**Background**

Hospital sterile-supply departments send goods to the wards in lidded totes, pushed by hand on trolleys. A specialist maker of hospital equipment wants an open, two-tier delivery robot that does this run by itself, sharing corridors and lifts with staff, patients and visitors. Dealers deliver, set up and service it.

**Goals**

- Carry two totes, one above the other, each up to 600 x 400 mm and 320 mm high. Each level takes 30 kg, tote included.
- Set-down heights between 350 and 1,050 mm.
- Travel at 1.0 m/s or more, climb 1 in 12 ramps laden, and cross 8 mm sills.
- Turn round within a 1.1 m circle.
- Run 7 hours on a charge.
- Have a touch screen for the hand-over, usable upright or on its side.

**Constraints**

- 300 robots a year.
- At most 900 x 550 mm on plan, 1.4 m high with totes, and 85 kg with empty totes.
- Stop for people ahead, also someone lying on the floor, with safety functions to PL d. Laden, on a wet level floor, it stops from full speed within 1.1 m. An emergency stop at each end.
- One person can push it away, also with a flat battery.
- It charges at the hospital's dock: two sprung pins, 96 mm apart across the robot, pressing upward about 30 mm above the floor. The robot may stop 10 mm off lengthwise and 15 mm off sideways. A flat robot must still charge.
- Wiped daily with disinfectant; a spill on a tray must not reach the electrics.
- With hand tools, a dealer can take the tote carrier off the base, and change the battery without removing the body covers.

## Design

**What the brief asks of the machine**

I take 70 kg for the empty robot and 60 kg on the trays: 130 kg, or 1,275 N.

- Ramp: 1,275 x sin 4.76° = 106 N, plus about 25 N of rolling drag, gives 131 N.
- Ramp foot: between the front and rear wheels the floor lies below the line that joins their contact points, so the running gear must follow the floor.
- Handling: people tug at the top, so I check the rack at 150 N.

**1. Turning in 1.1 m: drive wheels in the middle**

Two driven wheels stand at mid-length, 404 mm apart, with a caster near each corner. Steering is by their speed difference. A driven axle at one end needs only two casters, but the far end then swings about 0.75 m out, a 1.5 m circle. With the axle in the middle, the farthest point is the half-turned screen, 398 mm ahead and 229 mm aside: a 0.92 m circle.

**2. Keeping the tyres loaded: rockers**

Six wheels on a rigid frame fail at a ramp foot: with the casters trailing, the tyres hang 12 mm clear at 5°. Sprung drive wheels follow the floor, but a spring set for 130 kg takes too much weight off the casters at 70 kg.

So each side has a rocker of 7.94 mm steel plate, with the wheel 150 mm ahead of its pivot and the rear caster 132 mm behind. Tyre load rises with the payload, to an estimated 480 N laden for the pair. Rubber buffers stop the arm at 4° each way, which moves the wheel about 15 mm from the line between the casters. A hydraulic damper on each arm softens tugs.

Both arms turn in bronze bushes on one 25 mm pin through the chassis.

**3. Torque in a narrow body**

The ramp needs 131/2 x 0.085 = 5.6 Nm per wheel. A 0.95 Nm servo through 8:1 at 95% gives 7.2 Nm rated and 21.6 Nm peak. At 135 rpm, a 170 mm wheel runs at 1.2 m/s.

Between chassis tunnel and arm there are 75 mm, and the motor alone is 120 mm long. An inline drive doesn't fit, so a right-angle gearbox lays the motor lengthwise.

The wheel shaft has its own two 6004 bearings, 22 mm apart, so the gears carry no wheel load. At twice the laden tyre load, with a side force of 0.6 of it, the outer bearing sees 480 x 44/22 + 288 x 85/22 = 2.1 kN, against about 5 kN static.

Each motor's brake holds 1.47 x 8 = 11.8 Nm at the wheel. The pair holds 277 N, against 106 N on the ramp. A button releases the brakes for pushing; a latching hand lever on each motor does so without power.

**4. A backbone that is also the battery bay**

A 1.9 mm steel channel, welded under a 3.04 mm plate, makes a closed box along the robot. The 25.9 V, 50 Ah pack slides into it from the front and plugs itself into a floating socket. Its seventy 21700 cells of 5 Ah stand in five rows of 14. At 22.6 mm pitch they take 316 x 113 mm of the 380 x 120 mm case, which leaves one end for the protection board. Four screws free the front panel, which draws the pack out.

Pillars carry an aluminium deck above the electronics. The electronics plate lifts out through the deck's window.

**5. Seeing people all round**

Two 270° safety scanners stand at opposite corners, with their heads in an open slot round the body. The casters fill the corners below, so the scan plane lies 246 mm high and passes over someone lying down. Two safety-rated sonars, 150 mm high, look along the floor ahead for that person.

A safety controller takes away drive torque and brake supply. An emergency stop also drops two contactors in series.

**6. A rack that comes off**

Two stainless hoops, 25.4 x 1.5 mm, are uprights and handles at once. At 150 N, a leg's 478 mm free length sees 150/4 x 239 / 636 mm³ = 14 MPa in the plain tube.

Each tray frame has five 19 mm cross tubes. If a 300 N load rests on two, each sees 150 x 415/8 / 440 mm³ = 18 MPa in the plain tube, and about 33 MPa at its 12 mm hole 80 mm from the middle.

U-shaped sleeves clamp the frames to the legs, because two bent hoops rarely match four plain holes. The rack stands on four bolted feet. Two pilots guide it down, so the screen lead's coupling meets in line.

**7. Wiping and spills**

The shells, pans and liners are ABS. A sealant bead joins each liner to its pan, and collars close the legs. The upper shell has a closed top, with sponge rings round its openings.

**Making it at 300 a year**

- *Covers, pans, liners:* thermoformed in hollow tools and trimmed on a router. Injection tools this large suit far higher volumes. Forming asks for 1.5 to 5° of draft and rounded edges.
- *Chassis and tray frames:* laser-cut steel, bent where needed, and sawn tube, welded and powder-coated. Pivot bores are finished after welding, since welding moves them.
- *Pins, shafts, hubs, wheel cores:* turned; the pin and the shafts' bearing seats are ground.
- *Tyres:* rubber, moulded onto the cores and turned true.
- *Hoops:* mandrel-bent and drilled in a jig.
- *Bought:* motors, gearboxes, bearings, dampers, casters, battery, scanners, sonars, drivers, computer, safety controller, display and its friction swivel.

**Assembly, cables and service**

1. Weld and coat the chassis. Fit buffers, battery socket, guides and pin.
2. Build each drive complete on its arm, slide it onto the pin, and join its damper. Bolt on the casters.
3. Fit charging contacts, switches, drivers, electronics plate and scanners.
4. Lower on the lower shell with its sensors. Add light ring and slot roof, then slide in the battery.
5. Fit deck and upper shell, then the rack, built aside, and the screen.

Motor leads rise through grommets, with a slack arch for the arm's travel. The screen lead runs inside a hoop leg and parts at the coupling. For service, the rack comes off with four bolts under plugs in the lower tray.

**Check against the brief**

- *Totes, 30 kg a level:* size met; the recess is 637 x 437 mm at its floor, with 507 mm free under the upper tray. Legs and cross tubes are worked out above; the laden rack and deck as a whole are to be load-tested.
- *Set-down heights:* met, 400 and 932 mm.
- *Speed:* met, 1.2 m/s.
- *Ramp:* torque met. Grip needs 131/480 = 0.27, so a wet ramp is marginal. To be tested.
- *8 mm sill:* to be tested. From standstill the front casters, with about 480 N on them, need 480 x tan 33° = 310 N, and dry tyres give 288 N. It needs a run-up: lifting takes about 4 J, and 0.5 m/s carries 16 J. As people may stop it there, it must then back off 0.5 m by itself, which brings the floor before both front corners into the sonars' view, and take a new run-up: at 0.5 m/s² it meets the sill at 0.7 m/s. This routine isn't in the model yet.
- *Turning circle:* met, 0.92 m.
- *Seven hours:* met by estimate with a new pack, missed with a worn one. The electronics can take 4 A, or 104 W, and the drives about 25 x 1.2/0.6 = 50 W on the level. At 154 W the pack's 1,165 Wh usable last 7.6 h; a 30 Ah pack, with 700 Wh, would last 4.5 h. A pack worn to 80% lasts 6 h at that draw, and keeps the 7 h only below 133 W. So the draw is to be measured and brought below that, or the pack made larger, before release. The dock's 10 A fill the pack in a little over 5 h with the robot switched off. With the electronics taking their 4 A, 6 A are left, and it takes over 8 h.
- *Screen:* met, with 90° between stops.
- *Plan size:* met, 782 x 490 mm.
- *Height with totes:* met, about 1.25 m with 315 mm totes.
- *Mass:* adding up the pieces gives 70 kg, and about 75 kg with empty totes, under 85. To be weighed, and again with the changes below, which add to it.
- *Wet stop from 1.2 m/s:* 0.3 x 480/130 = 1.1 m/s², so 0.65 m, plus 0.18 m for reaction. Weight moving forward makes it about 0.9 m. To be tested.
- *PL d and people ahead:* missed for someone lying behind or close to a front corner, and down a wet ramp; see the weak spots. The scanners, safety sonars and safety controller are rated for it; the complete function is to be validated. With 17° to each side, the sonars span the robot's width only from (245 − 105)/tan 17° = 460 mm ahead.
- *Emergency stops:* met, one at each end.
- *Pushing by hand, also flat:* button and levers release the brakes. The push is about 25 N on the level and 131 N up the ramp, laden, plus the drag of gears and motors, which is to be worked out and measured before release.
- *Dock:* reach met. Each contact is 30 mm long and 46 mm wide, its face 29.5 mm up. Near the limits a pin can land on a sunk screw head or the soldered lead; contact there is to be tested. The charging path needs no charge in the pack.
- *Disinfectant and spills:* to be tested; some disinfectants can crack stressed ABS, and the light ring's polycarbonate round its pressed-in nuts.
- *Rack and battery with hand tools:* met. The battery comes out with its own front panel, and the shells stay on.

**Weak spots**

- The rockers put the rear tipping line at the pivots. Empty, a steady backward pull of about 105 N on a hoop lifts the front casters, and about 110 N sideways tips the robot. Both are estimates to be tested. People tug with 150 N, so both miss what is needed: a wider track, pivots farther back, casters farther apart both ways, and a lower upper tray with lower hoops are to be worked out, within 900 x 550 mm and with no less load on the tyres.
- Down a wet ramp, only 144 − 106 = 38 N is left for braking. Half speed there still needs 0.6 m or more. The safety controller, which can't tell a ramp, needs a safe sign of each one ahead, so that it lets the robot reach it only slow enough to stop within its fields. The tyres need more wet grip.
- Backward, no safety-rated sensor looks below the scan plane, so reversing is held to 0.3 m/s. That still hits someone lying there, or, on starting, close to a front corner: each end needs a low safety bumper, whose give sets the speed of reversing and starting. It must leave the sonars' view, the battery's way out and the dock's pins free.
- Changing a scanner means taking the covers off.

These changes are not yet in the model that follows. All of them hold up its release.

design.py (build123d, millimetres) builds the pieces and their assembly, and ends with product, the parts list, where each made piece names the folder of its shop programs. Its other words: bodies: what moves as one, the first standing still; joins: how the copies of a body hold; joints: a tree, each at 0 in the pose drawn; stops: copies that meet at the end of a range; loops: pins that close a linkage; couples: gears, screws, belts and cables; rolls: how it runs on the floor; springs: their two ends; cables: drawn only; order: each copy with the way it comes from, and how far; show: about six seconds of the product at work; along: threaded on before the wire is fixed; carries: the load of its use; yearly: how many are made in a year; spec: the ratings, loads, sizes and flows of such a product; drives: what moves each axis; tools: tool points with their payload. Part 1 of 4:

FILE: design.py
"""Open two-tier hospital delivery robot: a differential-drive base with a scanner slot, under a rack of two trays."""

import math

from build123d import *


# X runs to the screen end (front), Y to the left; the origin is on the floor between the drive wheels.

# ---- Stock and standard sizes
THIN, SHEET, LIGHT_SHEET, MID_SHEET, PLATE, THICK, HEAVY, FOIL = 1.9, 3.04, 2.28, 2.66, 4.76, 6.35, 7.94, 1.21
BEND_R, MID_BEND_R, THIN_BEND_R = 3.5, 3, 2.5
CLEAR = {3: 3.4, 4: 4.5, 5: 5.5, 6: 6.6, 8: 9}
PITCH = {3: 0.5, 4: 0.7, 5: 0.8, 6: 1, 8: 1.25, 10: 1.5}
CLINCH = {4: (5.4, 7.9, 2), 6: (8.7, 11, 4), 8: (10.5, 12.7, 5.5)}  # self-clinching nuts: hole, body, height
STUD_HOLE, STANDOFF_HOLE = 4, 4.2
EDGE_BREAK = 0.3  # on cut edges that a hand meets
WALL, EDGE_R, COVER_HOLE = 3, 6, 5.8  # thermoformed covers; their M4 holes leave room to set them, and for heat
SIDES = (1, -1)  # left, right
CORNERS = [(1, 1), (1, -1), (-1, 1), (-1, -1)]


def four(x, y):
    return [(sx * x, sy * y) for sx, sy in CORNERS]


# ---- Covers of the base. But for the switches and safety sonars, the front and the left side repeat the rear and the right
BASE_L, BASE_W, BASE_R, BASE_DRAFT = 740, 488, 40, 1.5
SKIRT_Z, END_Z, ARCH_Z, LEDGE_Z = 92, 125, 143, 232
SKIRT_X, END_Y = (205, 250), (166, 203)  # where the lower edge leaves its level, and where it reaches the arch
LEDGE_OPENING = (572, 320, 30)
LEDGE_SCREWS = four(341, 100) + four(162, 216)
SONAR_D, SONAR_PITCH = 16, 26
END_SONAR, SIDE_SONAR = (92, 153), (202, 191)  # along the wall, height
SAFETY_SONAR = (105, 150)  # the front pair looks along the floor, under the scan plane
CAMERA_Z, CAMERA_HOLE = 150, 30.5
STOP_AT, STOP_HOLE = (148, 169), 22.5  # IEC 60947-5-1 panel hole, 22.3 +0.4
BUTTONS_AT, BUTTON_HOLE = [(0, 196), (-128, 212), (-156, 212), (-184, 212)], 12.2  # power, resume, brake release, status lamp
VENT_Z, VENT_TOP, VENT_BOTTOM, VENT_H, VENT_LAP = 209, 336, 270, 34, 7
VENT_SLOT, VENT_SLOTS = (44, 2), (50, 6, 5, 3)
PANEL_TOP, PANEL_FOOT = (165, 124.5), (104, 35)
PANEL_NOTCH, PANEL_SCREWS = (86, 57), [(s * y, z) for s in SIDES for y, z in ((115, 103), (90, 95))]
RING_WALL, RING_FLANGE, RING_NECK, RING_DRAFT, RING_EDGE_R = 2, (718, 466, 29), (608, 356, 70), 5, 7
SLOT_Z, RING_OPENING = 270, (568, 316, 40)
ROOF_SCREWS, ROOF_NUT = four(200, 165) + [(291, 0), (-291, 0)], (4.2, 5.6, 1.5)  # broaching nuts: hole, body, height
HOOD_L, HOOD_W, HOOD_R, HOOD_DRAFT, HOOD_TOP = 732, 480, 38, 3.5, 371
HOOD_HOLE, HOOD_SCREWS = 24, four(280, 210) + [(0, 210), (0, -210)]  # its top is closed, and roofs the electrics
SCANNERS, SCANNER_HOLE, SCANNER_Z = [(314, 188), (-314, -188)], 64, 176
SCANNER_BODY, SCANNER_HEAD, SCANNER_SCREWS = (80, 50), (62, 86), four(20, 18)  # width and top; the body lies under the ledge, and faces its corner

# ---- Chassis
FRAME_L, FRAME_W, FRAME_R, FRAME_Z = 700, 440, 30, 160
FRAME_TOP = FRAME_Z + SHEET
WHEEL_NOTCH, CAMERA_NOTCH, STOP_NOTCH = (128, 44), (38, 32), (30, 21)  # width, depth
HAND_HOLE, HAND_HOLE_X = (90, 90, 12), -101  # over the battery socket
FRAME_WINDOW, FRAME_WINDOW_AT = (144, 56, 12), (46, 104)  # lightening, roofed by the electronics plate
TUNNEL_W, TUNNEL_Z, TUNNEL_REAR = 130, 31, -313  # welded under the plate, it makes a closed box: the backbone
TUNNEL_FLOOR = TUNNEL_Z + THIN
TUNNEL_RELIEF = (80, 7.5, 3)  # a slot through the bend under each pivot block lets the wall follow the pin: length, reach from the corner, radius
CHEEK_Z, EAR_X, EAR_Y, EAR_Z = (60, 120), 364.5, 124, (86, 112)  # its walls run on to the end panels, and carry their ears
PILLAR, PILLAR_WALL, TUBE_R, PILLARS = 25.4, 1.5, 2.5, four(262, 128)
BEAM, BEAM_WALL, BEAM_L = 15.875, 1.5, 2 * PILLARS[0][1] + PILLAR
END_BEAM_X = PILLARS[0][0] + (PILLAR + BEAM) / 2
BEAMS = (-46, -196, -END_BEAM_X, END_BEAM_X)  # cross members, beside the buffers and the pillars; the front one ties the caster brackets together
DECK_TOP = HOOD_TOP - WALL
DECK_Z = DECK_TOP - PLATE
PILLAR_H = DECK_Z - HEAVY - FRAME_TOP
DECK_SIZE, DECK_WINDOW, DECK_SINK = (700, 448, 22), (410, 390, 20), 13.5  # the electronics plate lifts out through the window
REAR_WINDOW, REAR_WINDOW_X = (64, 190, 16), -296  # lightening
FRONT_WINDOW, FRONT_WINDOW_X = (88, 116, 16), 286  # lightening, and the way to the drivers' front screws
BRACKET_W, BRACKET_REACH, BRACKET_LIP, BRACKET_FOOT = 20, 20, 9, 40
GROMMET_HOLE, GROMMETS = 24, [(-236, 40 * k) for k in (1, 0, -1)]  # battery; dock contacts; the pack's charge lead and on-off line
MOTOR_HOLE, MOTOR_GROMMET = 32, (165, 101)
SCANNER_STUDS, SCANNER_BRACKET = [(-52, 0), (-16, -48), (-16, 48)], [(-61.5, 0), (-16, -59), (30, -26), (30, 26), (-16, 59)]  # levelled on three sprung studs, 1.5 degrees each way
SPRING_D, SPRING_WIRE, SPRING_COILS, SPRING_FREE = 9, 1.2, 3, 13  # 15 N/mm, 46 N as fitted
SPRING_FITTED = SCANNER_Z - SHEET - FRAME_TOP

# ---- Casters: 130 high, on the usual 100 x 85 plate with four holes of 9 on 80 x 60
CASTERS, CASTER_H, CASTER_D, CASTER_W, CASTER_TRAIL, CASTER_PLATE_T = four(282, 155), 130, 100, 32, 35, 3
CASTER_PLATE, CASTER_PATTERN, CASTER_RELIEF = (85, 100, 8), four(30, 40), 44  # the last: a hole over the kingpin, in pads and brackets
CASTER_HOLES = [(x + u, y + v) for x, y in CASTERS for u, v in CASTER_PATTERN]
OUTRIGGER_W, OUTRIGGER_L = 94, 143  # the front casters' brackets, welded to tunnel and plate
OUTRIGGER_Y = (TUNNEL_W + OUTRIGGER_L) / 2
OUTRIGGER_HOLES = [(u, CASTERS[0][1] - OUTRIGGER_Y + v) for u, v in CASTER_PATTERN]

WHEEL_D, WHEEL_W, TREAD_R, CORE_D = 170, 40, 7, 138
AXLE_Z = WHEEL_D / 2
CORE_INNER, CORE_OUTER = (122, 14), (108, 6)  # recesses: diameter, depth
CORE_GROOVES, CORE_GROOVE = (11, 29), (6, 2)
CORE_HOLES, CAP_SCREW_R, CAP_T = (6, 36, 25), 44, 2
WEB_T = WHEEL_W - CORE_INNER[1] - CORE_OUTER[1]
HUB_Y = 148
ARM_Y = HUB_Y - HEAVY
FLANGE_PILOT, FLANGE_PCD = 50, 70  # 60 mm servo flange, on motor and gearbox
FLANGE_HOLES = four(*[FLANGE_PCD / 2 * math.cos(math.radians(45))] * 2)
HUB_FLANGE, HUB_BARREL, HUB_SPIGOT, HUB_SHOULDER = (81, 6), (54, 44), 3, (36, 4)
BEARING_BORE, BEARING_D, BEARING_W, SPACER_L = 20, 42, 12, 10  # 6004-2RS
CIRCLIP_GROOVE = (44.5, 1.85)  # DIN 472, 42 x 1.75
BEARING_Y = HUB_Y + HUB_SHOULDER[1]
BEARING_PITCH = BEARING_W + SPACER_L
WEB_Y = BEARING_Y + 2 * BEARING_PITCH
WHEEL_Y = WEB_Y - CORE_INNER[1]
SHAFT_COLLAR, SHAFT_STUB = (26, 6), (14, 36)
SHAFT_END = 2 * BEARING_PITCH + WEB_T - 0.5
WHEEL_KEY, STUB_KEY = (6, 16, 3.5, 53.5), (5, 25, 3, -25)  # DIN 6885 A: width, length, depth in the shaft, place
KEY_FIT, BUSH_FIT = 0.03, 0.04  # interference: P9 keyways in the shaft, r7 bushes
END_TAP, END_DRILL, END_WASHER_D = 19, 25, 30
GEAR_Y, GEAR_SIZE, GEAR_INPUT, MOTOR_SIZE, MOTOR_L, RATIO = 101, 64, 62, 60, 120, 8
# Each brake has a hand lever that ends just under the skirt. Swung forward, its cam lifts the brake without current, and stays there past its centre
LEVER_AT, LEVER_SIZE, LEVER_SWING, LEVER_PIN, LEVER_BOSS = (38, -83), (80, 12, 6), 40, 5, (16, 20, 28)  # on the motor: from its axis, from its flange

# ---- Rockers
# Each swing arm carries a drive wheel ahead of its pivot and a rear caster behind it, so the tyres take two fifths of the weight, empty or laden.
# The pivot lies far enough back that the laden body rears only at 3 m/s2 (2.2 up a 5 degree ramp); the drivers are set to 0.5.
# A damper on each arm takes jerks and tugs at the hoops, and lets the front casters down softly.
PIVOT_X, PIVOT_Z, PIVOT_D, PIVOT_FLOAT = -150, 57, 25, 0.2
PAD_TOP, PAD_TONGUE = CASTER_H + HEAVY, (87, 30)  # the pad's tongue lies in a step of the arm: reach from the caster, width
ARM_NOSE, ARM_CHIN, ARM_KEEL, ARM_KNEE, ARM_TAIL, ARM_R = 42, -40, (-178, -56), (-188, 5), (-236, 12), 30  # about the wheel's axis; tail: end, depth
ARM_WINDOW, ARM_WINDOW_AT, ARM_SCOOP = (90, 34), (-90, 9), 7  # the scoop in its top edge clears the damper's screw
DAMPER_TOP, DAMPER_FOOT = (-100, 146), (-55, 52)  # X and Z of its eyes; it works 84 from the pivot, and uses 12 of its 20 of stroke
DAMPER_EYE, DAMPER_TUBE, DAMPER_ROD = (16, 11, 10), (15, 74), (6, 58)  # eye: outside, bore, width; diameter and length from the eye
DAMPER_L = math.dist(DAMPER_TOP, DAMPER_FOOT)
# Each eye turns on a steel bush. An M8 screw clamps the bush at 22 Nm, onto a seat that is masked from the paint
DAMPER_BUSH, DAMPER_SEAT, DAMPER_FLOAT = (13, 8.2), 20, 0.6  # outside and bore; length; the eye's play to each side
LUG_Y, LUG_H = ARM_Y - DAMPER_SEAT, FRAME_Z - DAMPER_TOP[1]
LUG_OUTLINE = [(-104, LUG_H), (-104, LUG_H - 6), (-6, -11), (6, -11), (62, LUG_H - 6), (62, LUG_H)]  # about its screw; each end lies under a cross member
BOSS_D, BOSS_L, BOSS_SPIGOT, BLOCK_SPIGOT, WELD_PLAY = 40, 60, 36, (30, 4), 0.3
BUSH_D, BUSH_L, BUSH_FLANGE = 30, 20, (35, 2.5)
BLOCK_L = round(HUB_Y - BOSS_L - BUSH_FLANGE[1] - PIVOT_FLOAT - TUNNEL_W / 2, 1)
PIN_END = HUB_Y + BUSH_FLANGE[1] + PIVOT_FLOAT
BUFFER_SIZE, BUFFER_REACH = (20, 15), 88
BUFFER_EDGE = (BUFFER_REACH + BUFFER_SIZE[0] / 2, FRAME_Z - BUFFER_SIZE[1] - PIVOT_Z)
# The wheel can drop or rise 15 mm from the line between the casters; the foot of a 5 degree ramp takes 12.1.
TRAVEL = round(math.degrees(math.acos((PAD_TOP - PIVOT_Z) / math.hypot(*BUFFER_EDGE)) - math.atan2(*BUFFER_EDGE)), 2)

BATTERY_SIZE, BATTERY_X = (380, 120, 88), 143  # it slides in from the front like a drawer, and plugs itself in
BATTERY_PLUG = (14, 30, 16, 66)  # length, width, height, above the tunnel's floor
BATTERY_FRONT, BULKHEAD_X, PLUG_Z = BATTERY_X + BATTERY_SIZE[0] / 2, BATTERY_X - BATTERY_SIZE[0] / 2 - 1, TUNNEL_FLOOR + BATTERY_PLUG[3]
# Two guides hold the pack within 0.4 to each side, inside the float of its socket. Sponge pads in their rear ends press it onto the floor with about 100 N
GUIDE_SIZE, GUIDE_X, GUIDE_LEG, GUIDE_PLAY, GUIDE_LEAD_IN = (260, 20, 30), 85, 16, 0.4, (12, 1.5)  # the leg reaches 16 down the pack's side
GUIDE_RECESS, GUIDE_SCREWS, GUIDE_TAP, GUIDE_DRILL = (70, 4, 4), [(100, 9), (-100, 9)], 12, 16  # heights are above the pack
GUIDE_Y, GUIDE_Z, GUIDE_PAD = TUNNEL_W / 2 - THIN, TUNNEL_FLOOR + BATTERY_SIZE[2], (64, 16, 6)  # squeezed to 4
GUIDE_WALL, GUIDE_LIP = round(GUIDE_Y - BATTERY_SIZE[1] / 2 - GUIDE_PLAY, 1), GUIDE_SIZE[0] / 2 - GUIDE_RECESS[0]
BATTERY_STOP_W, BATTERY_STOP_Z, BATTERY_SCREW_Y, BATTERY_SCREW_Z, DRAWER_SCREW_Z = 84, (22, 56, 86), 28, 34, 76  # the stop's foot, step and top
SOCKET_SIZE, SOCKET_FLANGE, SOCKET_STUD, SOCKET_WINDOW = (38, 24, 26), (66, 3), 27, (34, 20, 2)
CONTACT_X, CONTACT_Y, CONTACT_SIZE, CONTACT_PITCH, CONTACT_SINK, CONTACT_POCKET = -344, 48, (30, 46, 4), 34, 6.8, 2.5
CONTACT_BLOCK_Z, CONTACT_BLOCK_H, CONTACT_RAMP = 30, 26, (5, 30)  # the ramp presses down the dock's sprung pins: height, angle
BLOCK_OUTLINE, BLOCK_STEP = [(-24.5, 84), (6, 84), (29, 60), (57, 60)], TUNNEL_REAR - CONTACT_X - 0.5  # about the contacts; its tongue lies on the tunnel's floor
CONTACT_TAP, CONTACT_DRILL, WIRE_X, WIRE_HOLE, WIRE_WAY = 11, 14, 11, 2.2, 6  # a 2.5 mm2 lead is soldered into each contact
TONGUE_SCREWS, TONGUE_TAP, TONGUE_DRILL = [(44, 10), (44, -10)], 13, 17  # between the pins' tracks
# Main switch, reset button and charging socket stand in an open window of the left side, sunk 17 against knocks
SWITCH_X, SWITCH_Y, SWITCH_Z, SWITCH_WINDOW = -279, 224, 197, (92, 34, 6)
SWITCH_PANEL, SWITCH_SCREWS = (98, 63, 56), [(47, 30), (47, -30)]  # width, height, foot; the screws: behind its face, along it
BREAKER, BREAKER_BOSS, BREAKER_SCREWS, BREAKER_X = (38, 51, 37), (36, 30, 3), four(9.5, 21), -305
AUX_BREAKER, AUX_BREAKER_X, CHARGE_SOCKET, CHARGE_SOCKET_X = (14, 28, 30), -273, (16, 22), -247
DRIVERS, DRIVER_SIZE = [(223, 46), (223, -46)], (96, 62, 28)
SHELF_SIZE, SHELF_X, SHELF_POSTS, SHELF_POST_H = (328, 300, 8), -22, [(132, 142), (132, -142), (-150, 142), (-150, -142)], 20
SHELF_Z = FRAME_TOP + SHELF_POST_H
SHELF_TOP = SHELF_Z + LIGHT_SHEET
COMPUTER_AT, COMPUTER_SIZE, ANTENNAS = (-100, 84), (160, 100, 46), [(-54, 30), (54, 30)]
IMU_AT, IMU_SIZE, SPEAKER_AT, SPEAKER_SIZE = (-32, -14), (56, 30, 14), (72, 112), (80, 56, 26)
EVALUATOR_AT, EVALUATOR_SIZE = (4, 90), (110, 26, 62)  # for the safety sonars; it stands across the plate
UNIT_EAR, UNIT_EAR_T = 10, 2
RAIL_X, RAIL_Y, RAIL_L, RAIL_SCREW = 78, -26, 200, 80  # EN 60715 top hat, 35 x 7.5
CONVERTER, CONTACTOR, CONTROLLER = (125, 32, 102), (84, 36, 62), (100, 67.5, 115)
CONVERTER_Y, CONTACTOR_Y, CONTROLLER_Y = -104, (-60, -23), 34
BOARD_T, STANDOFF_H, BOARD_INSET = 1.6, 10, 4.5
BOARD_Z = SHELF_Z + STANDOFF_H
POWER_AT, POWER_SIZE, CONTROL_AT, CONTROL_SIZE = (-60, -105), (130, 80), (-132, -20), (96, 70)
POWER_PLUGS = {"supply": (42, 29), "pack": (50, 10), "socket": (50, -9), "dock": (50, -26),
               "converter in": (-12, 32), "converter out": (-32, 32), "computer": (-48, 32), "safety": (-57, 14), "control": (-30, -32)}
CONTROL_PLUGS = {"power": (27, -29), "lights": (8, -29), "sonars": (-12, -29), "host": (28, 29), "drives": (9, 29)}
LIGHT_PLUG = 105
LIGHT_SIZE, LIGHTS = (220, 10), [(291.5, 0, 90), (115, 166.5, 180), (-115, 166.5, 180), (-291.5, 0, 270), (-115, -166.5, 0), (115, -166.5, 0)]

# ---- Rack
POST_X, POST_Y, POST_D, POST_WALL, HOOP_TOP, HOOP_R = 345, 217, 25.4, 1.5, 1054, 50.8
TRAYS, TRAY_H, TRAY_DRAFT, TRAY_R = (375, 907), 63, 2, 28
TRAY_L, TRAY_W = 2 * (POST_X + TRAY_R), 2 * (POST_Y + TRAY_R)
POST_HOLE, COLLAR_HOLE = 28, 32  # in the upper pan, and in the liners
RAIL, RAIL_WALL = 19.05, 1.2
# A sleeve is a U, open to the side. Its bolt squeezes its cheeks onto the leg, and its slots take up 1.2 of error in each leg's place
SLEEVE_H, SLEEVE_GAP, SLEEVE_BACK, SLEEVE_LIP, SLEEVE_SLOT = 54, 25.9, 14.2, 11, 9  # back and lip: from the leg's axis
SLEEVE, SLEEVE_WEB = SLEEVE_GAP + 2 * MID_SHEET, SLEEVE_BACK + MID_SHEET
# A gusset, lapped on the side rail's outer wall, props the top of each inner cheek. The nut and its spanner go in under its beak
GUSSET_L, GUSSET_TOP, GUSSET_FOOT, GUSSET_NOTCH, GUSSET_R = 35, 15, 6, (10, 44), 4  # lengths from the cheek, heights above the sleeve's foot
SIDE_RAIL_L, END_RAIL_L, CROSS_RAIL_L = 2 * POST_X - SLEEVE, 2 * (POST_Y - SLEEVE_WEB), 2 * POST_Y - RAIL
END_RAIL_X, CROSS_RAILS = 349.5, [115 * k for k in range(-2, 3)]
FEET, FOOT_D, FOOT_STEM = four(CROSS_RAILS[-1], 175), 20, 12
FOOT_H = TRAYS[0] + WALL - DECK_TOP
# Two pilots find the deck first, and have the rack within 0.3 when it is still 20 up; the coupling meets at 10.5. Turned round, the rack doesn't go on
PILOTS, PILOT_D, PILOT_L, PILOT_TIP = [(s * CROSS_RAILS[-1], -80) for s in SIDES], 14.287, 32, (4, 12)  # bright bar; the tip's diameter and length
PILOT_HOLE, PILOT_SLOT = 14.7, 19  # round at the front, a slot at the rear
FOOT_SEAL = (36, FOOT_D, 6)  # sponge rings between upper shell and lower pan, squeezed to 4
BOLT_H, LEAD_H, LEAD_HOLE = 31, 45, 10  # above a sleeve's foot
LINER_FLOOR, LINER_TOP, RIM_SEAL = WALL + RAIL, TRAY_H - 0.5, 2
LINER_RECESS, LINER_DRAFT, PLUG_HOLE = (644, 444, 55), 5, 14  # the floor takes a 600 x 400 tote; its plugged holes reach the rack bolts
TAPPING_PILOT, PAN_SCREW_Y = 3.3, 100
SCREEN_Y, SCREEN_Z, SCREEN_ROLL = -80, 818, -35
SCREEN_SIZE, SCREEN_DEPTH, SCREEN_WALL, SCREEN_DRAFT = (200, 230, 8), 22, 3, 3
SCREEN_SEAM, SCREEN_SEAM_Y = (1.6, 0.6), -46  # across its back, under the swivel: width, depth
HANGER_X, HANGER_W = END_RAIL_X + RAIL / 2, 56  # lap-welded to the front rail of the upper tray
HANGER_SLOT, SWIVEL_X = (THICK + 2, HANGER_W + 4, 2), HANGER_X + THICK
SWIVEL_BASE, SWIVEL_PLATE, SWIVEL_BORE, SWIVEL_PILOT = (44, 7), (50, 90, 4), 10, 14
SWIVEL_TURN, SWIVEL_STOP = 90, (16, 4, 135)  # upright to landscape; the stop pin's radius, diameter and angle
SWIVEL_SCREWS, VESA = [(14, 0), (-14, 0)], four(17.5, 37.5)  # VESA MIS-C, 75 x 35, M4
LEAD_AT, LEAD_D, COUPLING_HOLE = (329, SCREEN_Y), 12, 12.2  # the screen lead's coupling parts as the rack is lifted
COUPLING_FLAT, COUPLING_KEY = 5, 3.1  # from the axis: both halves stand in D-holes, and the plug's nose has a flat
DISPLAY_SOCKET = (24, 14, 9)
TOTE_L, TOTE_W, TOTE_H, TOTE_DRAFT, TOTES = 580, 370, 315, 3.5, ((22, -2), (42, 0))
LID_H, LID_T = 185, 16

# Mid-thickness lines of the bent pieces, in X and Z
OUTRIGGER_PATH = [(s * (OUTRIGGER_W - SHEET) / 2, z) for s, z in ((-1, FRAME_Z - CASTER_H), (-1, SHEET / 2), (1, SHEET / 2), (1, FRAME_Z - CASTER_H))]
TUNNEL_PATH = [(s * (TUNNEL_W - THIN) / 2, z) for s, z in ((-1, FRAME_Z - TUNNEL_Z), (-1, THIN / 2), (1, THIN / 2), (1, FRAME_Z - TUNNEL_Z))]
BRACKET_BASE = FRAME_TOP + SHEET / 2 - LEDGE_Z + WALL
BRACKET_PATH = [(-BRACKET_FOOT, BRACKET_BASE), (-BRACKET_REACH, BRACKET_BASE), (-BRACKET_REACH, -SHEET / 2), (BRACKET_LIP, -SHEET / 2)]
SWITCH_PATH = [(THIN / 2, SWITCH_PANEL[1]), (THIN / 2, THIN / 2), (SWITCH_PANEL[2], THIN / 2)]
SLEEVE_PATH = [(s * (SLEEVE - MID_SHEET) / 2, z) for s, z in ((-1, -SLEEVE_LIP), (-1, SLEEVE_WEB - MID_SHEET / 2), (1, SLEEVE_WEB - MID_SHEET / 2), (1, -SLEEVE_LIP))]
BATTERY_STOP_PATH = [(SHEET / 2, z) for z in BATTERY_STOP_Z[:2]] + [(EAR_X - BATTERY_FRONT - SHEET / 2, z) for z in BATTERY_STOP_Z[1:]]

ON_FLOOR = (Align.CENTER, Align.CENTER, Align.MIN)
HANGING = (Align.CENTER, Align.CENTER, Align.MAX)


# ---- Shapes that several pieces share
def lean(height, draft):
    return height * math.tan(math.radians(draft))


def inset(size, by):
    """A rounded rectangle (length, width, radius) moved in all round."""
    return (size[0] - 2 * by, size[1] - 2 * by, size[2] - by)


def tub(size, rim, bottom, draft, edge):
    """A drafted block with a rounded rectangle at its rim and a rounded edge at its closed end."""
    with BuildPart() as block:
        with BuildSketch(Plane.XY.offset(rim)):
            RectangleRounded(*size)
        extrude(amount=bottom - rim, taper=draft)
        fillet(block.faces().sort_by(Axis.Z)[-1 if bottom > rim else 0].edges(), edge)
    return block.part


def formed(size, rim, bottom, draft, edge=EDGE_R, wall=WALL):
    """An open shell of even wall."""
    with BuildPart() as shell:
        add(tub(size, rim, bottom, draft, edge))
        add(tub(inset(size, wall), rim, bottom - math.copysign(wall, bottom - rim), draft, edge - wall), mode=Mode.SUBTRACT)
    return shell.part


def strip(path, t, radius):
    """The section of a sheet bent at right angles along its mid-thickness line."""
    ways = [(Vector(b) - Vector(a)).normalized() for a, b in zip(path, path[1:])]
    lefts = [Vector(-w.Y, w.X) for w in ways]
    shifts = [lefts[0], *(a + b for a, b in zip(lefts, lefts[1:])), lefts[-1]]
    left, right = ([Vector(p) + s * (side * t / 2) for p, s in zip(path, shifts)] for side in SIDES)
    with BuildSketch() as section:
        Polygon(*right, *left[::-1], align=None)
        for k in range(1, len(path) - 1):
            inner, outer = (left[k], right[k]) if ways[k - 1].cross(ways[k]).Z > 0 else (right[k], left[k])
            fillet(section.vertices().sort_by_distance(inner)[0], radius)
            fillet(section.vertices().sort_by_distance(outer)[0], radius + t)
    return section.sketch


def bent(path, t, radius, width):
    with BuildPart() as sheet:
        with BuildSketch(Plane.XZ):
            add(strip(path, t, radius))
        extrude(amount=width / 2, both=True)
    return sheet.part


def turned(profile):
    """A solid of revolution about Z from (diameter, z) corners."""
    with BuildPart() as round_part:
        with BuildSketch(Plane.XZ):
            Polygon(*[(d / 2, z) for d, z in profile], align=None)
        revolve(axis=Axis.Z)
    return round_part.part


def ring(outer, bore, length, edge=0):
    if not edge:
        return turned([(bore, 0), (outer, 0), (outer, length), (bore, length)])
    return turned([(bore, 0), (outer - 2 * edge, 0), (outer, edge), (outer, length - edge), (outer - 2 * edge, length), (bore, length)])


def drill_point(d):
    return d / 2 / math.tan(math.radians(59))


def blind_thread(d, tap, drill):
    """The room of a tapped hole, down from z = 0."""
    core = round(d - PITCH[d] + 0.01, 1)
    return turned([(0, 0), (0, -drill - drill_point(core)), (core, -drill), (core, -tap), (d, -tap), (d, 0)])


def box_tube(size, wall, length):
    """Square tube along Z from 0."""
    with BuildPart() as tube:
        with BuildSketch():
            RectangleRounded(size, size, TUBE_R)
            RectangleRounded(size - 2 * wall, size - 2 * wall, TUBE_R - wall, mode=Mode.SUBTRACT)
        extrude(amount=length)
    return tube.part


def at(point, up=(0, 0, 1), across=None):
    """The place of a piece whose own Z points along `up`."""
    return Location(Plane(point, x_dir=across or ((0, 1, 0) if abs(up[0]) > 0.7 else (1, 0, 0)), z_dir=up))


def on_wall(turn, along, z):
    """A place on the lower shell's outside, Z outward; turn is 0 at the front, 90 on the left, 180 at the rear."""
    reach = (BASE_W if turn % 180 else BASE_L) / 2 - lean(z - SKIRT_Z, BASE_DRAFT)
    return Rot(0, 0, turn) * Pos(reach, along, z) * Rot(0, -BASE_DRAFT, 0) * at((0, 0, 0), (1, 0, 0))


SONARS = [on_wall(turn, s * along, z) for turn, (along, z) in ((90, SIDE_SONAR), (180, END_SONAR), (270, SIDE_SONAR)) for s in (-1, 1)]
SAFETY_SONARS = [on_wall(0, s * SAFETY_SONAR[0], SAFETY_SONAR[1]) for s in SIDES]
CAMERAS = [on_wall(turn, 0, CAMERA_Z) for turn in (0, 180)]
STOPS = [on_wall(turn, -STOP_AT[0], STOP_AT[1]) for turn in (0, 180)]
BUTTONS = [on_wall(180, -y, z) for y, z in BUTTONS_AT]
VENTS = [on_wall(turn, 0, VENT_Z) for turn in (90, 270)]
SCANNER_PLACES = [Pos(x, y, SCANNER_Z) * Rot(0, 0, 45 if y > 0 else 225) for x, y in SCANNERS]
STUDS = [tuple((place * Pos(u, v)).position)[:2] for place in SCANNER_PLACES for u, v in SCANNER_STUDS]
SWITCH_NUTS = [(SWITCH_X + v, SWITCH_Y - u) for u, v in SWITCH_SCREWS]
BUFFERS = [(PIVOT_X + way * BUFFER_REACH, s * (HUB_Y - HEAVY / 2)) for s in SIDES for way in SIDES]
MOTOR_GROMMETS = [(MOTOR_GROMMET[0], s * MOTOR_GROMMET[1]) for s in SIDES]
DRAWER_SCREWS = [(s * BATTERY_SCREW_Y, TUNNEL_FLOOR + DRAWER_SCREW_Z) for s in SIDES]
SOCKET_STUDS = [(s * SOCKET_STUD, PLUG_Z) for s in SIDES]
WIRE_WAYS = [(WIRE_X, s * CONTACT_Y) for s in SIDES]
CONTACTS = [(0, s * CONTACT_Y) for s in SIDES]
CONTACT_SCREWS = [(x, y + s * CONTACT_PITCH / 2) for x, y in CONTACTS for s in SIDES]
PAN_SCREWS = four(END_RAIL_X, PAN_SCREW_Y)


def ears(place, size):
    return [(place[0] + s * (size[0] - UNIT_EAR) / 2, place[1]) for s in SIDES]


def board_holes(size):
    return four(size[0] / 2 - BOARD_INSET, size[1] / 2 - BOARD_INSET)


DRIVER_SCREWS = [p for place in DRIVERS for p in ears(place, DRIVER_SIZE)]
UNIT_SCREWS = ears(COMPUTER_AT, COMPUTER_SIZE) + ears(IMU_AT, IMU_SIZE) + ears(SPEAKER_AT, SPEAKER_SIZE) + [(EVALUATOR_AT[0], EVALUATOR_AT[1] + u) for u, _ in ears((0, 0), EVALUATOR_SIZE)]
RAIL_SCREWS = [(RAIL_X, RAIL_Y + s * RAIL_SCREW) for s in SIDES]
STANDOFFS = [(x + u, y + v) for (x, y), size in ((POWER_AT, POWER_SIZE), (CONTROL_AT, CONTROL_SIZE)) for u, v in board_holes(size)]


# ---- Covers
def vent_outline(lap):
    slope = (VENT_TOP - VENT_BOTTOM) / 2 / VENT_H
    top, bottom, high = VENT_TOP / 2 - lap * (1.5 + slope), VENT_BOTTOM / 2 - lap * (1.5 - slope), VENT_H / 2 - lap
    with BuildSketch() as outline:
        Polygon((-bottom, -high), (bottom, -high), (top, high), (-top, high), align=None)
        fillet(outline.vertices(), 5 if lap else 1.5)
    return outline.sketch


def make_lower_shell():
    with BuildPart() as skirts:
        with Locations((0, 0, ARCH_Z)):
            Box(BASE_L + 2, BASE_W + 2, LEDGE_Z, align=ON_FLOOR)
        for plane, (low, high), z in ((Plane.XZ, SKIRT_X, SKIRT_Z), (Plane.YZ, END_Y, END_Z)):
            with BuildSketch(plane):
                Polygon((-low, z), (low, z), (high, ARCH_Z), (-high, ARCH_Z), align=None)
            extrude(amount=BASE_L / 2 + 1, both=True)
    with BuildPart() as shell:
        add(formed((BASE_L, BASE_W, BASE_R), SKIRT_Z, LEDGE_Z, BASE_DRAFT))
        add(skirts.part, mode=Mode.INTERSECT)
        with BuildSketch(Plane.XY.offset(LEDGE_Z)):
            RectangleRounded(*LEDGE_OPENING)
            with Locations(*SCANNERS):
                Circle(SCANNER_HOLE / 2)
            with Locations(*LEDGE_SCREWS):
                Circle(COVER_HOLE / 2)
        extrude(amount=-WALL, mode=Mode.SUBTRACT)
        for places, d in wall_holes():
            with Locations(*places):
                Cylinder(d / 2, 3 * WALL, mode=Mode.SUBTRACT)
        with BuildSketch(*[Plane(place * Rot(BASE_DRAFT, 0, 0)) for place in VENTS]):  # routed square to the middle plane
            add(vent_outline(VENT_LAP))
        extrude(amount=1.5 * WALL, both=True, mode=Mode.SUBTRACT)
        with BuildSketch(Plane.XZ.offset(-BASE_W / 2)), Locations((SWITCH_X, SWITCH_Z)):
            RectangleRounded(*SWITCH_WINDOW)
        extrude(amount=3 * WALL, mode=Mode.SUBTRACT)
    return shell.part


def wall_holes():
    """The round holes in the lower shell's walls: places and diameter."""
    barrels = [place * Pos(s * SONAR_PITCH / 2, 0) for place in SONARS for s in SIDES]
    return [(barrels + SAFETY_SONARS, SONAR_D), (CAMERAS, CAMERA_HOLE), (STOPS, STOP_HOLE), (BUTTONS, BUTTON_HOLE)]


def make_vent_grille():
    with BuildPart() as grille:
        with BuildSketch():
            add(vent_outline(0))
            with GridLocations(*VENT_SLOTS):
                SlotOverall(*VENT_SLOT, mode=Mode.SUBTRACT)
        extrude(amount=FOIL)
    return grille.part


def end_panel(notched, screws):
    with BuildPart() as panel:
        with BuildSketch():
            Polygon((-PANEL_FOOT[0], PANEL_FOOT[1]), PANEL_FOOT, PANEL_TOP, (-PANEL_TOP[0], PANEL_TOP[1]), align=None)
            if notched:
                Rectangle(2 * PANEL_NOTCH[0], 2 * PANEL_NOTCH[1], mode=Mode.SUBTRACT)
            fillet(vertices(), 2)
            with Locations(*screws):
                Circle(CLEAR[4] / 2, mode=Mode.SUBTRACT)
        extrude(amount=SHEET)
    return panel.part


def make_rear_panel():
    return end_panel(True, PANEL_SCREWS)


def make_front_panel():  # the battery is screwed to it, and is drawn out by it
    return end_panel(False, PANEL_SCREWS + DRAWER_SCREWS)


def hat(flange, neck, brim, crown, draft, edge, thick):
    """A drafted boss on a flat flange, with both edges rounded; the flange lies `thick` beyond the brim."""
    way = math.copysign(1, crown - brim)
    with BuildPart() as form:
        add(tub(neck, brim, crown, draft, edge[0]))
        with BuildSketch(Plane.XY.offset(brim)):
            RectangleRounded(*flange)
        extrude(amount=-way * thick)
        fillet(form.edges().filter_by_position(Axis.Z, brim - 0.01, brim + 0.01).filter_by(lambda e: abs(e.center().X) < neck[0] / 2 + 0.1 and abs(e.center().Y) < neck[1] / 2 + 0.1), edge[1])
    return form.part


def ring_core(flange, thick):
    """The inside of the light ring."""
    return hat(flange, inset(RING_NECK, RING_WALL - lean(RING_WALL, RING_DRAFT)), 0, SLOT_Z - LEDGE_Z - RING_WALL, RING_DRAFT, (RING_EDGE_R - RING_WALL, RING_EDGE_R), thick)


def ring_body():
    return hat(RING_FLANGE, RING_NECK, RING_WALL, SLOT_Z - LEDGE_Z, RING_DRAFT, (RING_EDGE_R, RING_EDGE_R - RING_WALL), RING_WALL)


def make_light_ring():
    with BuildPart() as lens:
        add(ring_body())
        add(ring_core(inset(RING_FLANGE, -5), 1), mode=Mode.SUBTRACT)
        with BuildSketch():
            RectangleRounded(*RING_OPENING)
            with Locations(*SCANNERS):
                Circle(SCANNER_HOLE / 2)
            with Locations(*LEDGE_SCREWS):
                Circle(COVER_HOLE / 2)
            with Locations(*ROOF_SCREWS):
                Circle(ROOF_NUT[0] / 2)
        extrude(amount=SLOT_Z, mode=Mode.SUBTRACT)
    return lens.part


def make_slot_roof():
    with BuildPart() as roof:
        with BuildSketch():
            RectangleRounded(*inset((HOOD_L, HOOD_W, HOOD_R), WALL + 1))
            RectangleRounded(*RING_OPENING, mode=Mode.SUBTRACT)
            with Locations(*ROOF_SCREWS):
                Circle(CLEAR[3] / 2, mode=Mode.SUBTRACT)
        extrude(amount=WALL)
    return roof.part


def make_upper_shell():
    with BuildPart() as shell:
        add(formed((HOOD_L, HOOD_W, HOOD_R), 0, HOOD_TOP - SLOT_Z, HOOD_DRAFT))
        with BuildSketch():
            with Locations(*FEET, *PILOTS, LEAD_AT):
                Circle(HOOD_HOLE / 2)
            with Locations(*HOOD_SCREWS):
                Circle(COVER_HOLE / 2)
        extrude(amount=HOOD_TOP, mode=Mode.SUBTRACT)
    return shell.part


# ---- Chassis
def make_chassis_plate():
    with BuildPart() as plate:
        with BuildSketch():
            RectangleRounded(FRAME_L, FRAME_W, FRAME_R)
            with Locations(*[(0, s * FRAME_W / 2) for s in SIDES]):
                RectangleRounded(WHEEL_NOTCH[0], 2 * WHEEL_NOTCH[1], 6, mode=Mode.SUBTRACT)
            for (width, depth), y in ((CAMERA_NOTCH, 0), (STOP_NOTCH, STOP_AT[0])):
                with Locations(*[(s * FRAME_L / 2, -s * y) for s in SIDES]):
                    RectangleRounded(2 * depth, width, 4, mode=Mode.SUBTRACT)
            with Locations((HAND_HOLE_X, 0)):
                RectangleRounded(*HAND_HOLE, mode=Mode.SUBTRACT)
            with Locations(*[(FRAME_WINDOW_AT[0], s * FRAME_WINDOW_AT[1]) for s in SIDES]):
                RectangleRounded(*FRAME_WINDOW, mode=Mode.SUBTRACT)
            for places, d in ((BUFFERS, CLINCH[6][0]), (DRIVER_SCREWS + SHELF_POSTS + SWITCH_NUTS, CLINCH[4][0]), (GROMMETS, GROMMET_HOLE), (MOTOR_GROMMETS, MOTOR_HOLE),
                              (STUDS, STUD_HOLE), (PILLARS, 6)):  # the last vent the pillars
                with Locations(*places):
                    Circle(d / 2, mode=Mode.SUBTRACT)
        extrude(amount=SHEET)
    return plate.part


def make_battery_tunnel():
    """Its length lies along its own Y, which points to the front."""
    (low, high), end = CHEEK_Z, FRAME_L / 2
    side = [(TUNNEL_REAR, 0), (end, 0), (end, low), (EAR_X, low), (EAR_X, high), (end, high), (end, FRAME_Z + 1),
            (-end, FRAME_Z + 1), (-end, high), (-EAR_X, high), (-EAR_X, low), (TUNNEL_REAR, low)]
    length, reach, radius = TUNNEL_RELIEF
    with BuildPart() as relief:
        Box(2 * reach, length, 2 * reach)
        fillet(edges(), radius)
    with BuildPart() as tunnel:
        add(bent(TUNNEL_PATH, THIN, THIN_BEND_R, 2 * EAR_X))
        with BuildSketch(Plane.YZ), Locations((0, -TUNNEL_Z)):
            Polygon(*side, align=None)
            with Locations((PIVOT_X, PIVOT_Z)):
                Circle((BLOCK_SPIGOT[0] + WELD_PLAY) / 2, mode=Mode.SUBTRACT)
            with Locations(*[(GUIDE_X + x, GUIDE_Z + z) for x, z in GUIDE_SCREWS]):
                Circle(CLEAR[4] / 2, mode=Mode.SUBTRACT)
        extrude(amount=TUNNEL_W, both=True, mode=Mode.INTERSECT)
        with Locations(*[(s * TUNNEL_W / 2, PIVOT_X) for s in SIDES]):
            add(relief.part, mode=Mode.SUBTRACT)
        with Locations(*[(v, CONTACT_X + u, THIN) for u, v in TONGUE_SCREWS]):
            Hole(CLEAR[4] / 2, THIN)
    return tunnel.part


def make_bulkhead():
    """It braces the tunnel, stops the battery and carries its socket. Its Y is the height above the floor."""
    with BuildPart() as bulkhead:
        with BuildSketch():
            with Locations((0, (TUNNEL_FLOOR + FRAME_Z) / 2)):
                Rectangle(TUNNEL_W - 2 * THIN, FRAME_Z - TUNNEL_FLOOR)
            chamfer(vertices(), 2 * THIN_BEND_R)
            with Locations((0, PLUG_Z)):
                RectangleRounded(*SOCKET_WINDOW, mode=Mode.SUBTRACT)
            with Locations(*SOCKET_STUDS):
                Circle(STUD_HOLE / 2, mode=Mode.SUBTRACT)
        extrude(amount=THIN)
    return bulkhead.part


EAR_HOLES = PANEL_SCREWS[:2]


def make_panel_ear():
    """Its X and Y are those of the end panels."""
    with BuildPart() as ear:
        with BuildSketch():
            with Locations((TUNNEL_W / 2, EAR_Z[0])):
                Rectangle(EAR_Y - TUNNEL_W / 2, EAR_Z[1] - EAR_Z[0], align=(Align.MIN, Align.MIN))
            fillet(vertices().group_by(Axis.X)[-1], 8)
            with Locations(*EAR_HOLES):
                Circle(CLINCH[4][0] / 2, mode=Mode.SUBTRACT)
        extrude(amount=SHEET)
    return ear.part


def make_caster_bracket():
    with BuildPart() as bracket:
        add(bent(OUTRIGGER_PATH, SHEET, BEND_R, OUTRIGGER_L))
        with Locations(*OUTRIGGER_HOLES):
            Hole(CLINCH[8][0] / 2)
        with Locations((0, CASTERS[0][1] - OUTRIGGER_Y)):
            Hole(CASTER_RELIEF / 2)
    return bracket.part


def make_cross_member():
    return box_tube(BEAM, BEAM_WALL, BEAM_L)


def make_pillar():
    return box_tube(PILLAR, PILLAR_WALL, PILLAR_H)


def make_pillar_cap():
    with BuildPart() as cap:
        with BuildSketch():
            RectangleRounded(PILLAR, PILLAR, TUBE_R)
            Circle(6 / 2, mode=Mode.SUBTRACT)
        extrude(amount=HEAVY)
    return cap.part


def make_shell_bracket():
    with BuildPart() as bracket:
        add(bent(BRACKET_PATH, SHEET, BEND_R, BRACKET_W))
        Hole(CLINCH[4][0] / 2, SHEET)
    return bracket.part


def make_scanner_bracket():
    with BuildPart() as bracket:
        with BuildSketch():
            Polygon(*SCANNER_BRACKET, align=None)
            fillet(vertices(), 7)
            for places, d in ((SCANNER_SCREWS, CLEAR[3]), (SCANNER_STUDS, CLEAR[4])):
                with Locations(*places):
                    Circle(d / 2, mode=Mode.SUBTRACT)
        extrude(amount=SHEET)
    return bracket.part


def make_levelling_spring():
    return ring(SPRING_D, SPRING_D - 2 * SPRING_WIRE, SPRING_FITTED)


def coupling_hole():
    with BuildSketch() as hole:
        Circle(COUPLING_HOLE / 2)
        with Locations((COUPLING_FLAT + 0.1, 0)):
            Rectangle(COUPLING_HOLE, COUPLING_HOLE, align=(Align.MIN, Align.CENTER), mode=Mode.SUBTRACT)
        fillet(vertices().filter_by(lambda v: v.X > 0), 2)
    return hole.sketch


def make_load_deck():
    with BuildPart() as deck:
        with BuildSketch():
            RectangleRounded(*DECK_SIZE)
            RectangleRounded(*DECK_WINDOW, mode=Mode.SUBTRACT)
            with Locations((REAR_WINDOW_X, 0)):
                RectangleRounded(*REAR_WINDOW, mode=Mode.SUBTRACT)
            with Locations((FRONT_WINDOW_X, 0)):
                RectangleRounded(*FRONT_WINDOW, mode=Mode.SUBTRACT)
            for places, d in ((FEET, CLINCH[6][0]), (HOOD_SCREWS, 4), (PILOTS[:1], PILOT_HOLE)):
                with Locations(*places):
                    Circle(d / 2, mode=Mode.SUBTRACT)
            with Locations(PILOTS[1]):
                SlotOverall(PILOT_SLOT, PILOT_HOLE, mode=Mode.SUBTRACT)
            with Locations(LEAD_AT):
                add(coupling_hole(), mode=Mode.SUBTRACT)
        extrude(amount=PLATE)
        with Locations(*[(x, y, PLATE) for x, y in PILLARS]):
            CounterSinkHole(CLEAR[6] / 2, DECK_SINK / 2, counter_sink_angle=90)  # ISO 10642
    return deck.part


def make_battery_stop():
    """It ties the battery's front face to the front panel."""
    with BuildPart() as stop:
        add(bent(BATTERY_STOP_PATH, SHEET, BEND_R, BATTERY_STOP_W))
        for z, d in ((BATTERY_SCREW_Z, CLEAR[5]), (DRAWER_SCREW_Z, CLINCH[4][0])):
            with Locations(*[at((0, s * BATTERY_SCREW_Y, z), (1, 0, 0)) for s in SIDES]):
                Hole(d / 2)
    return stop.part


def make_battery_guide():
    """Its back lies on the tunnel's wall, and z = 0 is the pack's top. Both ends are alike, so that it serves on either side."""
    (length, width, height), (run_in, taper) = GUIDE_SIZE, GUIDE_LEAD_IN
    with BuildPart() as guide:
        with Locations((0, 0, -GUIDE_LEG)):
            Box(length, width, height, align=(Align.CENTER, Align.MIN, Align.MIN))
        face = [(length / 2, GUIDE_WALL - taper), (length / 2 - run_in, GUIDE_WALL)]
        with BuildSketch(Plane.XY.offset(GUIDE_PLAY)):  # the rebate
            Polygon(*[(-x, y) for x, y in face], *face[::-1], (length / 2, width), (-length / 2, width), align=None)
        extrude(amount=-height, mode=Mode.SUBTRACT)
        with BuildSketch():  # a recess for the pad at each end
            Polygon((GUIDE_LIP, GUIDE_WALL), *face[::-1], (length / 2, width), (GUIDE_LIP, width), align=None)
            fillet(vertices().sort_by_distance((0, 0, 0))[0], GUIDE_RECESS[2])
            mirror(about=Plane.YZ)
        extrude(amount=GUIDE_RECESS[1], mode=Mode.SUBTRACT)
        with Locations(*[at((x, 0, z), (0, -1, 0)) for x, z in GUIDE_SCREWS]):
            add(blind_thread(4, GUIDE_TAP, GUIDE_DRILL), mode=Mode.SUBTRACT)
    return guide.part


TONGUE_Z, RAMP_L = TUNNEL_FLOOR - CONTACT_BLOCK_Z, CONTACT_RAMP[0] / math.tan(math.radians(CONTACT_RAMP[1]))
CONTACT_SEAT = inset(CONTACT_SIZE, -0.2)


def block_outline():
    with BuildSketch() as outline:
        Polygon(*[(x, -y) for x, y in BLOCK_OUTLINE], *BLOCK_OUTLINE[::-1], align=None)
        fillet(vertices(), 7)
    return outline.sketch


def make_contact_block():
    rear = BLOCK_OUTLINE[0][0]
    with BuildPart() as block:
        extrude(block_outline(), CONTACT_BLOCK_H)
        with Locations((BLOCK_STEP, 0)):
            Box(TUNNEL_W, 2 * TUNNEL_W, TONGUE_Z, align=(Align.MIN, Align.CENTER, Align.MIN), mode=Mode.SUBTRACT)
        with BuildSketch(Plane.XZ):
            Polygon((rear, 0), (rear + RAMP_L, 0), (rear, CONTACT_RAMP[0]), align=None)
        extrude(amount=TUNNEL_W, both=True, mode=Mode.SUBTRACT)
        with BuildSketch(), Locations(*CONTACTS):
            RectangleRounded(*CONTACT_SEAT)
        extrude(amount=CONTACT_POCKET, mode=Mode.SUBTRACT)
        with Locations(*WIRE_WAYS):
            Hole(WIRE_WAY / 2)
        with Locations(*[at((x, y, CONTACT_POCKET), (0, 0, -1)) for x, y in CONTACT_SCREWS]):
            add(blind_thread(3, CONTACT_TAP, CONTACT_DRILL), mode=Mode.SUBTRACT)
        with Locations(*[at((x, y, TONGUE_Z), (0, 0, -1)) for x, y in TONGUE_SCREWS]):
            add(blind_thread(4, TONGUE_TAP, TONGUE_DRILL), mode=Mode.SUBTRACT)
    return block.part


def make_charging_contact():
    with BuildPart() as contact:
        with BuildSketch():
            RectangleRounded(*CONTACT_SIZE)
            with Locations((WIRE_X, 0)):
                Circle(WIRE_HOLE / 2, mode=Mode.SUBTRACT)
        extrude(amount=SHEET)
        with Locations(*[(0, s * CONTACT_PITCH / 2, SHEET) for s in SIDES]):
            CounterSinkHole(CLEAR[3] / 2, CONTACT_SINK / 2, counter_sink_angle=90)  # ISO 10642
    return contact.part


def make_switch_panel():
    """Its X points into the robot, and its Y to the front."""
    with BuildPart() as panel:
        add(bent(SWITCH_PATH, THIN, THIN_BEND_R, SWITCH_PANEL[0]))
        with BuildSketch(Plane.YZ), Locations((-SWITCH_X, SWITCH_Z - FRAME_TOP)):
            with Locations((BREAKER_X, 0)):
                Rectangle(BREAKER_BOSS[0] + 0.6, BREAKER_BOSS[1] + 0.6)
                with Locations(*BREAKER_SCREWS):
                    Circle(CLEAR[3] / 2)
            for x, d in ((AUX_BREAKER_X, BUTTON_HOLE), (CHARGE_SOCKET_X, CHARGE_SOCKET[0] + 0.2)):
                with Locations((x, 0)):
                    Circle(d / 2)
        extrude(amount=THIN, mode=Mode.SUBTRACT)
        with Locations(*SWITCH_SCREWS):
            Hole(CLEAR[4] / 2)
    return panel.part


def make_electronics_plate():
    with BuildPart() as shelf:
        with BuildSketch():
            with Locations((SHELF_X, 0)):
                RectangleRounded(*SHELF_SIZE)
            for places, d in ((SHELF_POSTS, CLEAR[4]), (UNIT_SCREWS + RAIL_SCREWS, CLINCH[4][0]), (STANDOFFS, STANDOFF_HOLE)):
                with Locations(*places):
                    Circle(d / 2, mode=Mode.SUBTRACT)
        extrude(amount=LIGHT_SHEET)
    return shelf.part

def circuit_board(size, holes):
    with BuildPart() as board:
        with BuildSketch():
            Rectangle(*size)
            if holes:
                with Locations(*board_holes(size)):
                    Circle(3.2 / 2, mode=Mode.SUBTRACT)
        extrude(amount=BOARD_T)
    return board.part


def make_power_board():
    return circuit_board(POWER_SIZE, True)


def make_control_board():
    return circuit_board(CONTROL_SIZE, True)


def make_light_board():
    return circuit_board(LIGHT_SIZE, False)


# ---- Drive and suspension. Round pieces have their Z pointing out of the robot.
PAD_END, ARM_PIVOT, ARM_DAMPER = CASTERS[2][0] + PAD_TONGUE[0], (PIVOT_X, PIVOT_Z - AXLE_Z), (DAMPER_FOOT[0], DAMPER_FOOT[1] - AXLE_Z)


def make_swing_arm():
    """Its origin is on the wheel's axis. Its top edge meets the front buffer, and its caster pad the rear one."""
    top, step, (tail, depth) = PAD_TOP - AXLE_Z, CASTER_H - AXLE_Z, ARM_TAIL
    with BuildPart() as arm:
        with BuildSketch():
            Polygon(ARM_KEEL, (ARM_NOSE, ARM_CHIN), (ARM_NOSE, top), (PAD_END, top), (PAD_END, step), (tail, step), (tail, step - depth), ARM_KNEE, align=None)
            fillet(vertices().filter_by(lambda v: v.X > PAD_END + 1), ARM_R)
            Circle(FLANGE_PILOT / 2, mode=Mode.SUBTRACT)
            with Locations(*FLANGE_HOLES):
                Circle(CLEAR[5] / 2, mode=Mode.SUBTRACT)
            with Locations(ARM_PIVOT):
                Circle((BOSS_SPIGOT + WELD_PLAY) / 2, mode=Mode.SUBTRACT)
            with Locations(ARM_WINDOW_AT):
                SlotOverall(*ARM_WINDOW, mode=Mode.SUBTRACT)
            with Locations((DAMPER_TOP[0], top + ARM_R - ARM_SCOOP)):
                Circle(ARM_R, mode=Mode.SUBTRACT)
            with Locations(ARM_DAMPER):
                Circle(8 / 2, mode=Mode.SUBTRACT)
        extrude(amount=HEAVY)
    return arm.part


def make_damper_lug():
    """Welded under the chassis plate. Its origin is on the damper's screw."""
    with BuildPart() as lug:
        with BuildSketch():
            Polygon(*LUG_OUTLINE, align=None)
            fillet(vertices().group_by(Axis.Y)[0], 8)
            Circle(8 / 2, mode=Mode.SUBTRACT)
        extrude(amount=HEAVY)
    return lug.part


def make_caster_pad():
    """Drawn for the left arm; the right one has it turned over."""
    (length, width, radius), (reach, tip), arm = CASTER_PLATE, PAD_TONGUE, HUB_Y - HEAVY / 2 - CASTERS[0][1]
    with BuildPart() as pad:
        with BuildSketch():
            Polygon((-length / 2, -width / 2), (length / 2, -width / 2), (reach, arm - tip / 2), (reach, arm + tip / 2), (length / 2, width / 2), (-length / 2, width / 2), align=None)
            fillet(vertices(), radius)
            Circle(CASTER_RELIEF / 2, mode=Mode.SUBTRACT)
            with Locations(*CASTER_PATTERN):
                Circle(8 / 2, mode=Mode.SUBTRACT)
        extrude(amount=HEAVY)
    return pad.part


BOSS_PROFILE = [(BOSS_SPIGOT - 1, HEAVY), (BOSS_SPIGOT, HEAVY - 0.5), (BOSS_SPIGOT, 0), (BOSS_D, 0), (BOSS_D, HEAVY - BOSS_L)]
BLOCK_PROFILE = [(BLOCK_SPIGOT[0] - 1, -BLOCK_SPIGOT[1]), (BLOCK_SPIGOT[0], 0.5 - BLOCK_SPIGOT[1]), (BLOCK_SPIGOT[0], 0), (BOSS_D, 0), (BOSS_D, BLOCK_L)]
PIN_PROFILE = [(PIVOT_D - 2.03, PIN_END), (PIVOT_D - 0.03, PIN_END - 1), (PIVOT_D - 0.03, 1 - PIN_END), (PIVOT_D - 2.03, -PIN_END)]  # f7, ground


def bored(profile, d):
    """A boss with a lead-in at each end of its bore."""
    start, end = profile[0][1], profile[-1][1]
    lead_in = math.copysign(0.5, end - start)
    return turned([*profile, (d + 1, end), (d, end - lead_in), (d, start + lead_in), (d + 1, start)])


def make_arm_boss():
    return bored(BOSS_PROFILE, BUSH_D)  # H7


def make_pivot_block():
    """Welded into the tunnel's wall. A set screw from below holds the pin."""
    with BuildPart() as block:
        add(bored(BLOCK_PROFILE, PIVOT_D))  # H7
        with Locations(at((0, 0, BLOCK_L / 2), (1, 0, 0))):
            Cylinder(6 / 2, BOSS_D, align=ON_FLOOR, mode=Mode.SUBTRACT)
    return block.part


def make_pivot_pin():
    """One pin through the tunnel carries both arms."""
    with BuildPart() as pin:
        add(turned([(0, PIN_END), *PIN_PROFILE, (0, -PIN_END)]))
        with Locations(*[at((0, 0, s * PIN_END), (0, 0, s)) for s in SIDES]):
            add(blind_thread(8, END_TAP, END_DRILL), mode=Mode.SUBTRACT)
    return pin.part


CIRCLIP_Z = HUB_SHOULDER[1] + BEARING_PITCH + BEARING_W
HUB_OUTSIDE = [(FLANGE_PILOT - 1.05, -HUB_SPIGOT), (FLANGE_PILOT - 0.05, 0.5 - HUB_SPIGOT), (FLANGE_PILOT - 0.05, 0), (HUB_FLANGE[0], 0), HUB_FLANGE,
               (HUB_BARREL[0], HUB_FLANGE[1]), (HUB_BARREL[0], HUB_BARREL[1] - 1), (HUB_BARREL[0] - 2, HUB_BARREL[1])]
HUB_INSIDE = [(BEARING_D + 2, HUB_BARREL[1]), (BEARING_D, HUB_BARREL[1] - 1), (BEARING_D, HUB_SHOULDER[1]), HUB_SHOULDER, (HUB_SHOULDER[0], -HUB_SPIGOT)]  # 42 H7


def make_hub():
    with BuildPart() as hub:
        add(turned(HUB_OUTSIDE + HUB_INSIDE))
        with Locations((0, 0, CIRCLIP_Z)):
            Cylinder(CIRCLIP_GROOVE[0] / 2, CIRCLIP_GROOVE[1], align=ON_FLOOR, mode=Mode.SUBTRACT)
        with Locations(*FLANGE_HOLES):
            Hole(CLEAR[5] / 2)
    return hub.part


STUB_END = -SHAFT_COLLAR[1] - SHAFT_STUB[1]
SHAFT_PROFILE = [(SHAFT_STUB[0] - 2.02, STUB_END), (SHAFT_STUB[0] - 0.02, STUB_END + 1), (SHAFT_STUB[0] - 0.02, -SHAFT_COLLAR[1]), (SHAFT_COLLAR[0], -SHAFT_COLLAR[1]), (SHAFT_COLLAR[0], 0),
                 (BEARING_BORE + 0.01, 0), (BEARING_BORE + 0.01, BEARING_PITCH + BEARING_W + 1),  # k6
                 (BEARING_BORE - 0.02, BEARING_PITCH + BEARING_W + 2), (BEARING_BORE - 0.02, SHAFT_END - 0.5), (BEARING_BORE - 1.02, SHAFT_END)]


def make_wheel_shaft():
    with BuildPart() as shaft:
        add(turned([(0, STUB_END), *SHAFT_PROFILE, (0, SHAFT_END)]))
        for (width, length, depth, z), d in ((WHEEL_KEY, BEARING_BORE), (STUB_KEY, SHAFT_STUB[0])):
            with BuildSketch(Plane.YZ.offset(d / 2 - depth)):
                with Locations((0, z)):
                    SlotOverall(length, width - KEY_FIT, rotation=90)
            extrude(amount=depth + 1, mode=Mode.SUBTRACT)
        with Locations((0, 0, SHAFT_END)):
            add(blind_thread(8, END_TAP, END_DRILL), mode=Mode.SUBTRACT)
    return shaft.part


INNER_SPACER, OUTER_SPACER = (26, BEARING_BORE + 0.2, SPACER_L), (BEARING_D - 0.2, HUB_SHOULDER[0], SPACER_L)


def make_inner_spacer():
    return ring(*INNER_SPACER, 0.4)


def make_outer_spacer():
    return ring(*OUTER_SPACER, 0.4)


def make_end_washer():
    with BuildPart() as washer:
        Cylinder(END_WASHER_D / 2, SHEET, align=ON_FLOOR)
        Hole(8.4 / 2)
    return washer.part


CORE_RIM = [(CORE_D, 0), *[(CORE_D - 2 * depth, z + side * CORE_GROOVE[0] / 2) for z in CORE_GROOVES for side, depth in ((-1, 0), (-1, CORE_GROOVE[1]), (1, CORE_GROOVE[1]), (1, 0))], (CORE_D, WHEEL_W)]
WEB_OUT = WHEEL_W - CORE_OUTER[1]
CORE_INSIDE = [(CORE_OUTER[0] + 2, WHEEL_W), (CORE_OUTER[0], WHEEL_W - 1), (CORE_OUTER[0], WEB_OUT), (BEARING_BORE, WEB_OUT), (BEARING_BORE, CORE_INNER[1] + 0.5),
               (BEARING_BORE + 1, CORE_INNER[1]), CORE_INNER, (CORE_INNER[0], 1), (CORE_INNER[0] + 2, 0)]
KEYWAY_TO = BEARING_BORE / 2 + 2.8
CAP_SCREWS = [(CAP_SCREW_R * math.cos(math.radians(a)), CAP_SCREW_R * math.sin(math.radians(a))) for a in (30, 150, 270)]
CAP_TAP, CAP_DRILL = 10, 14
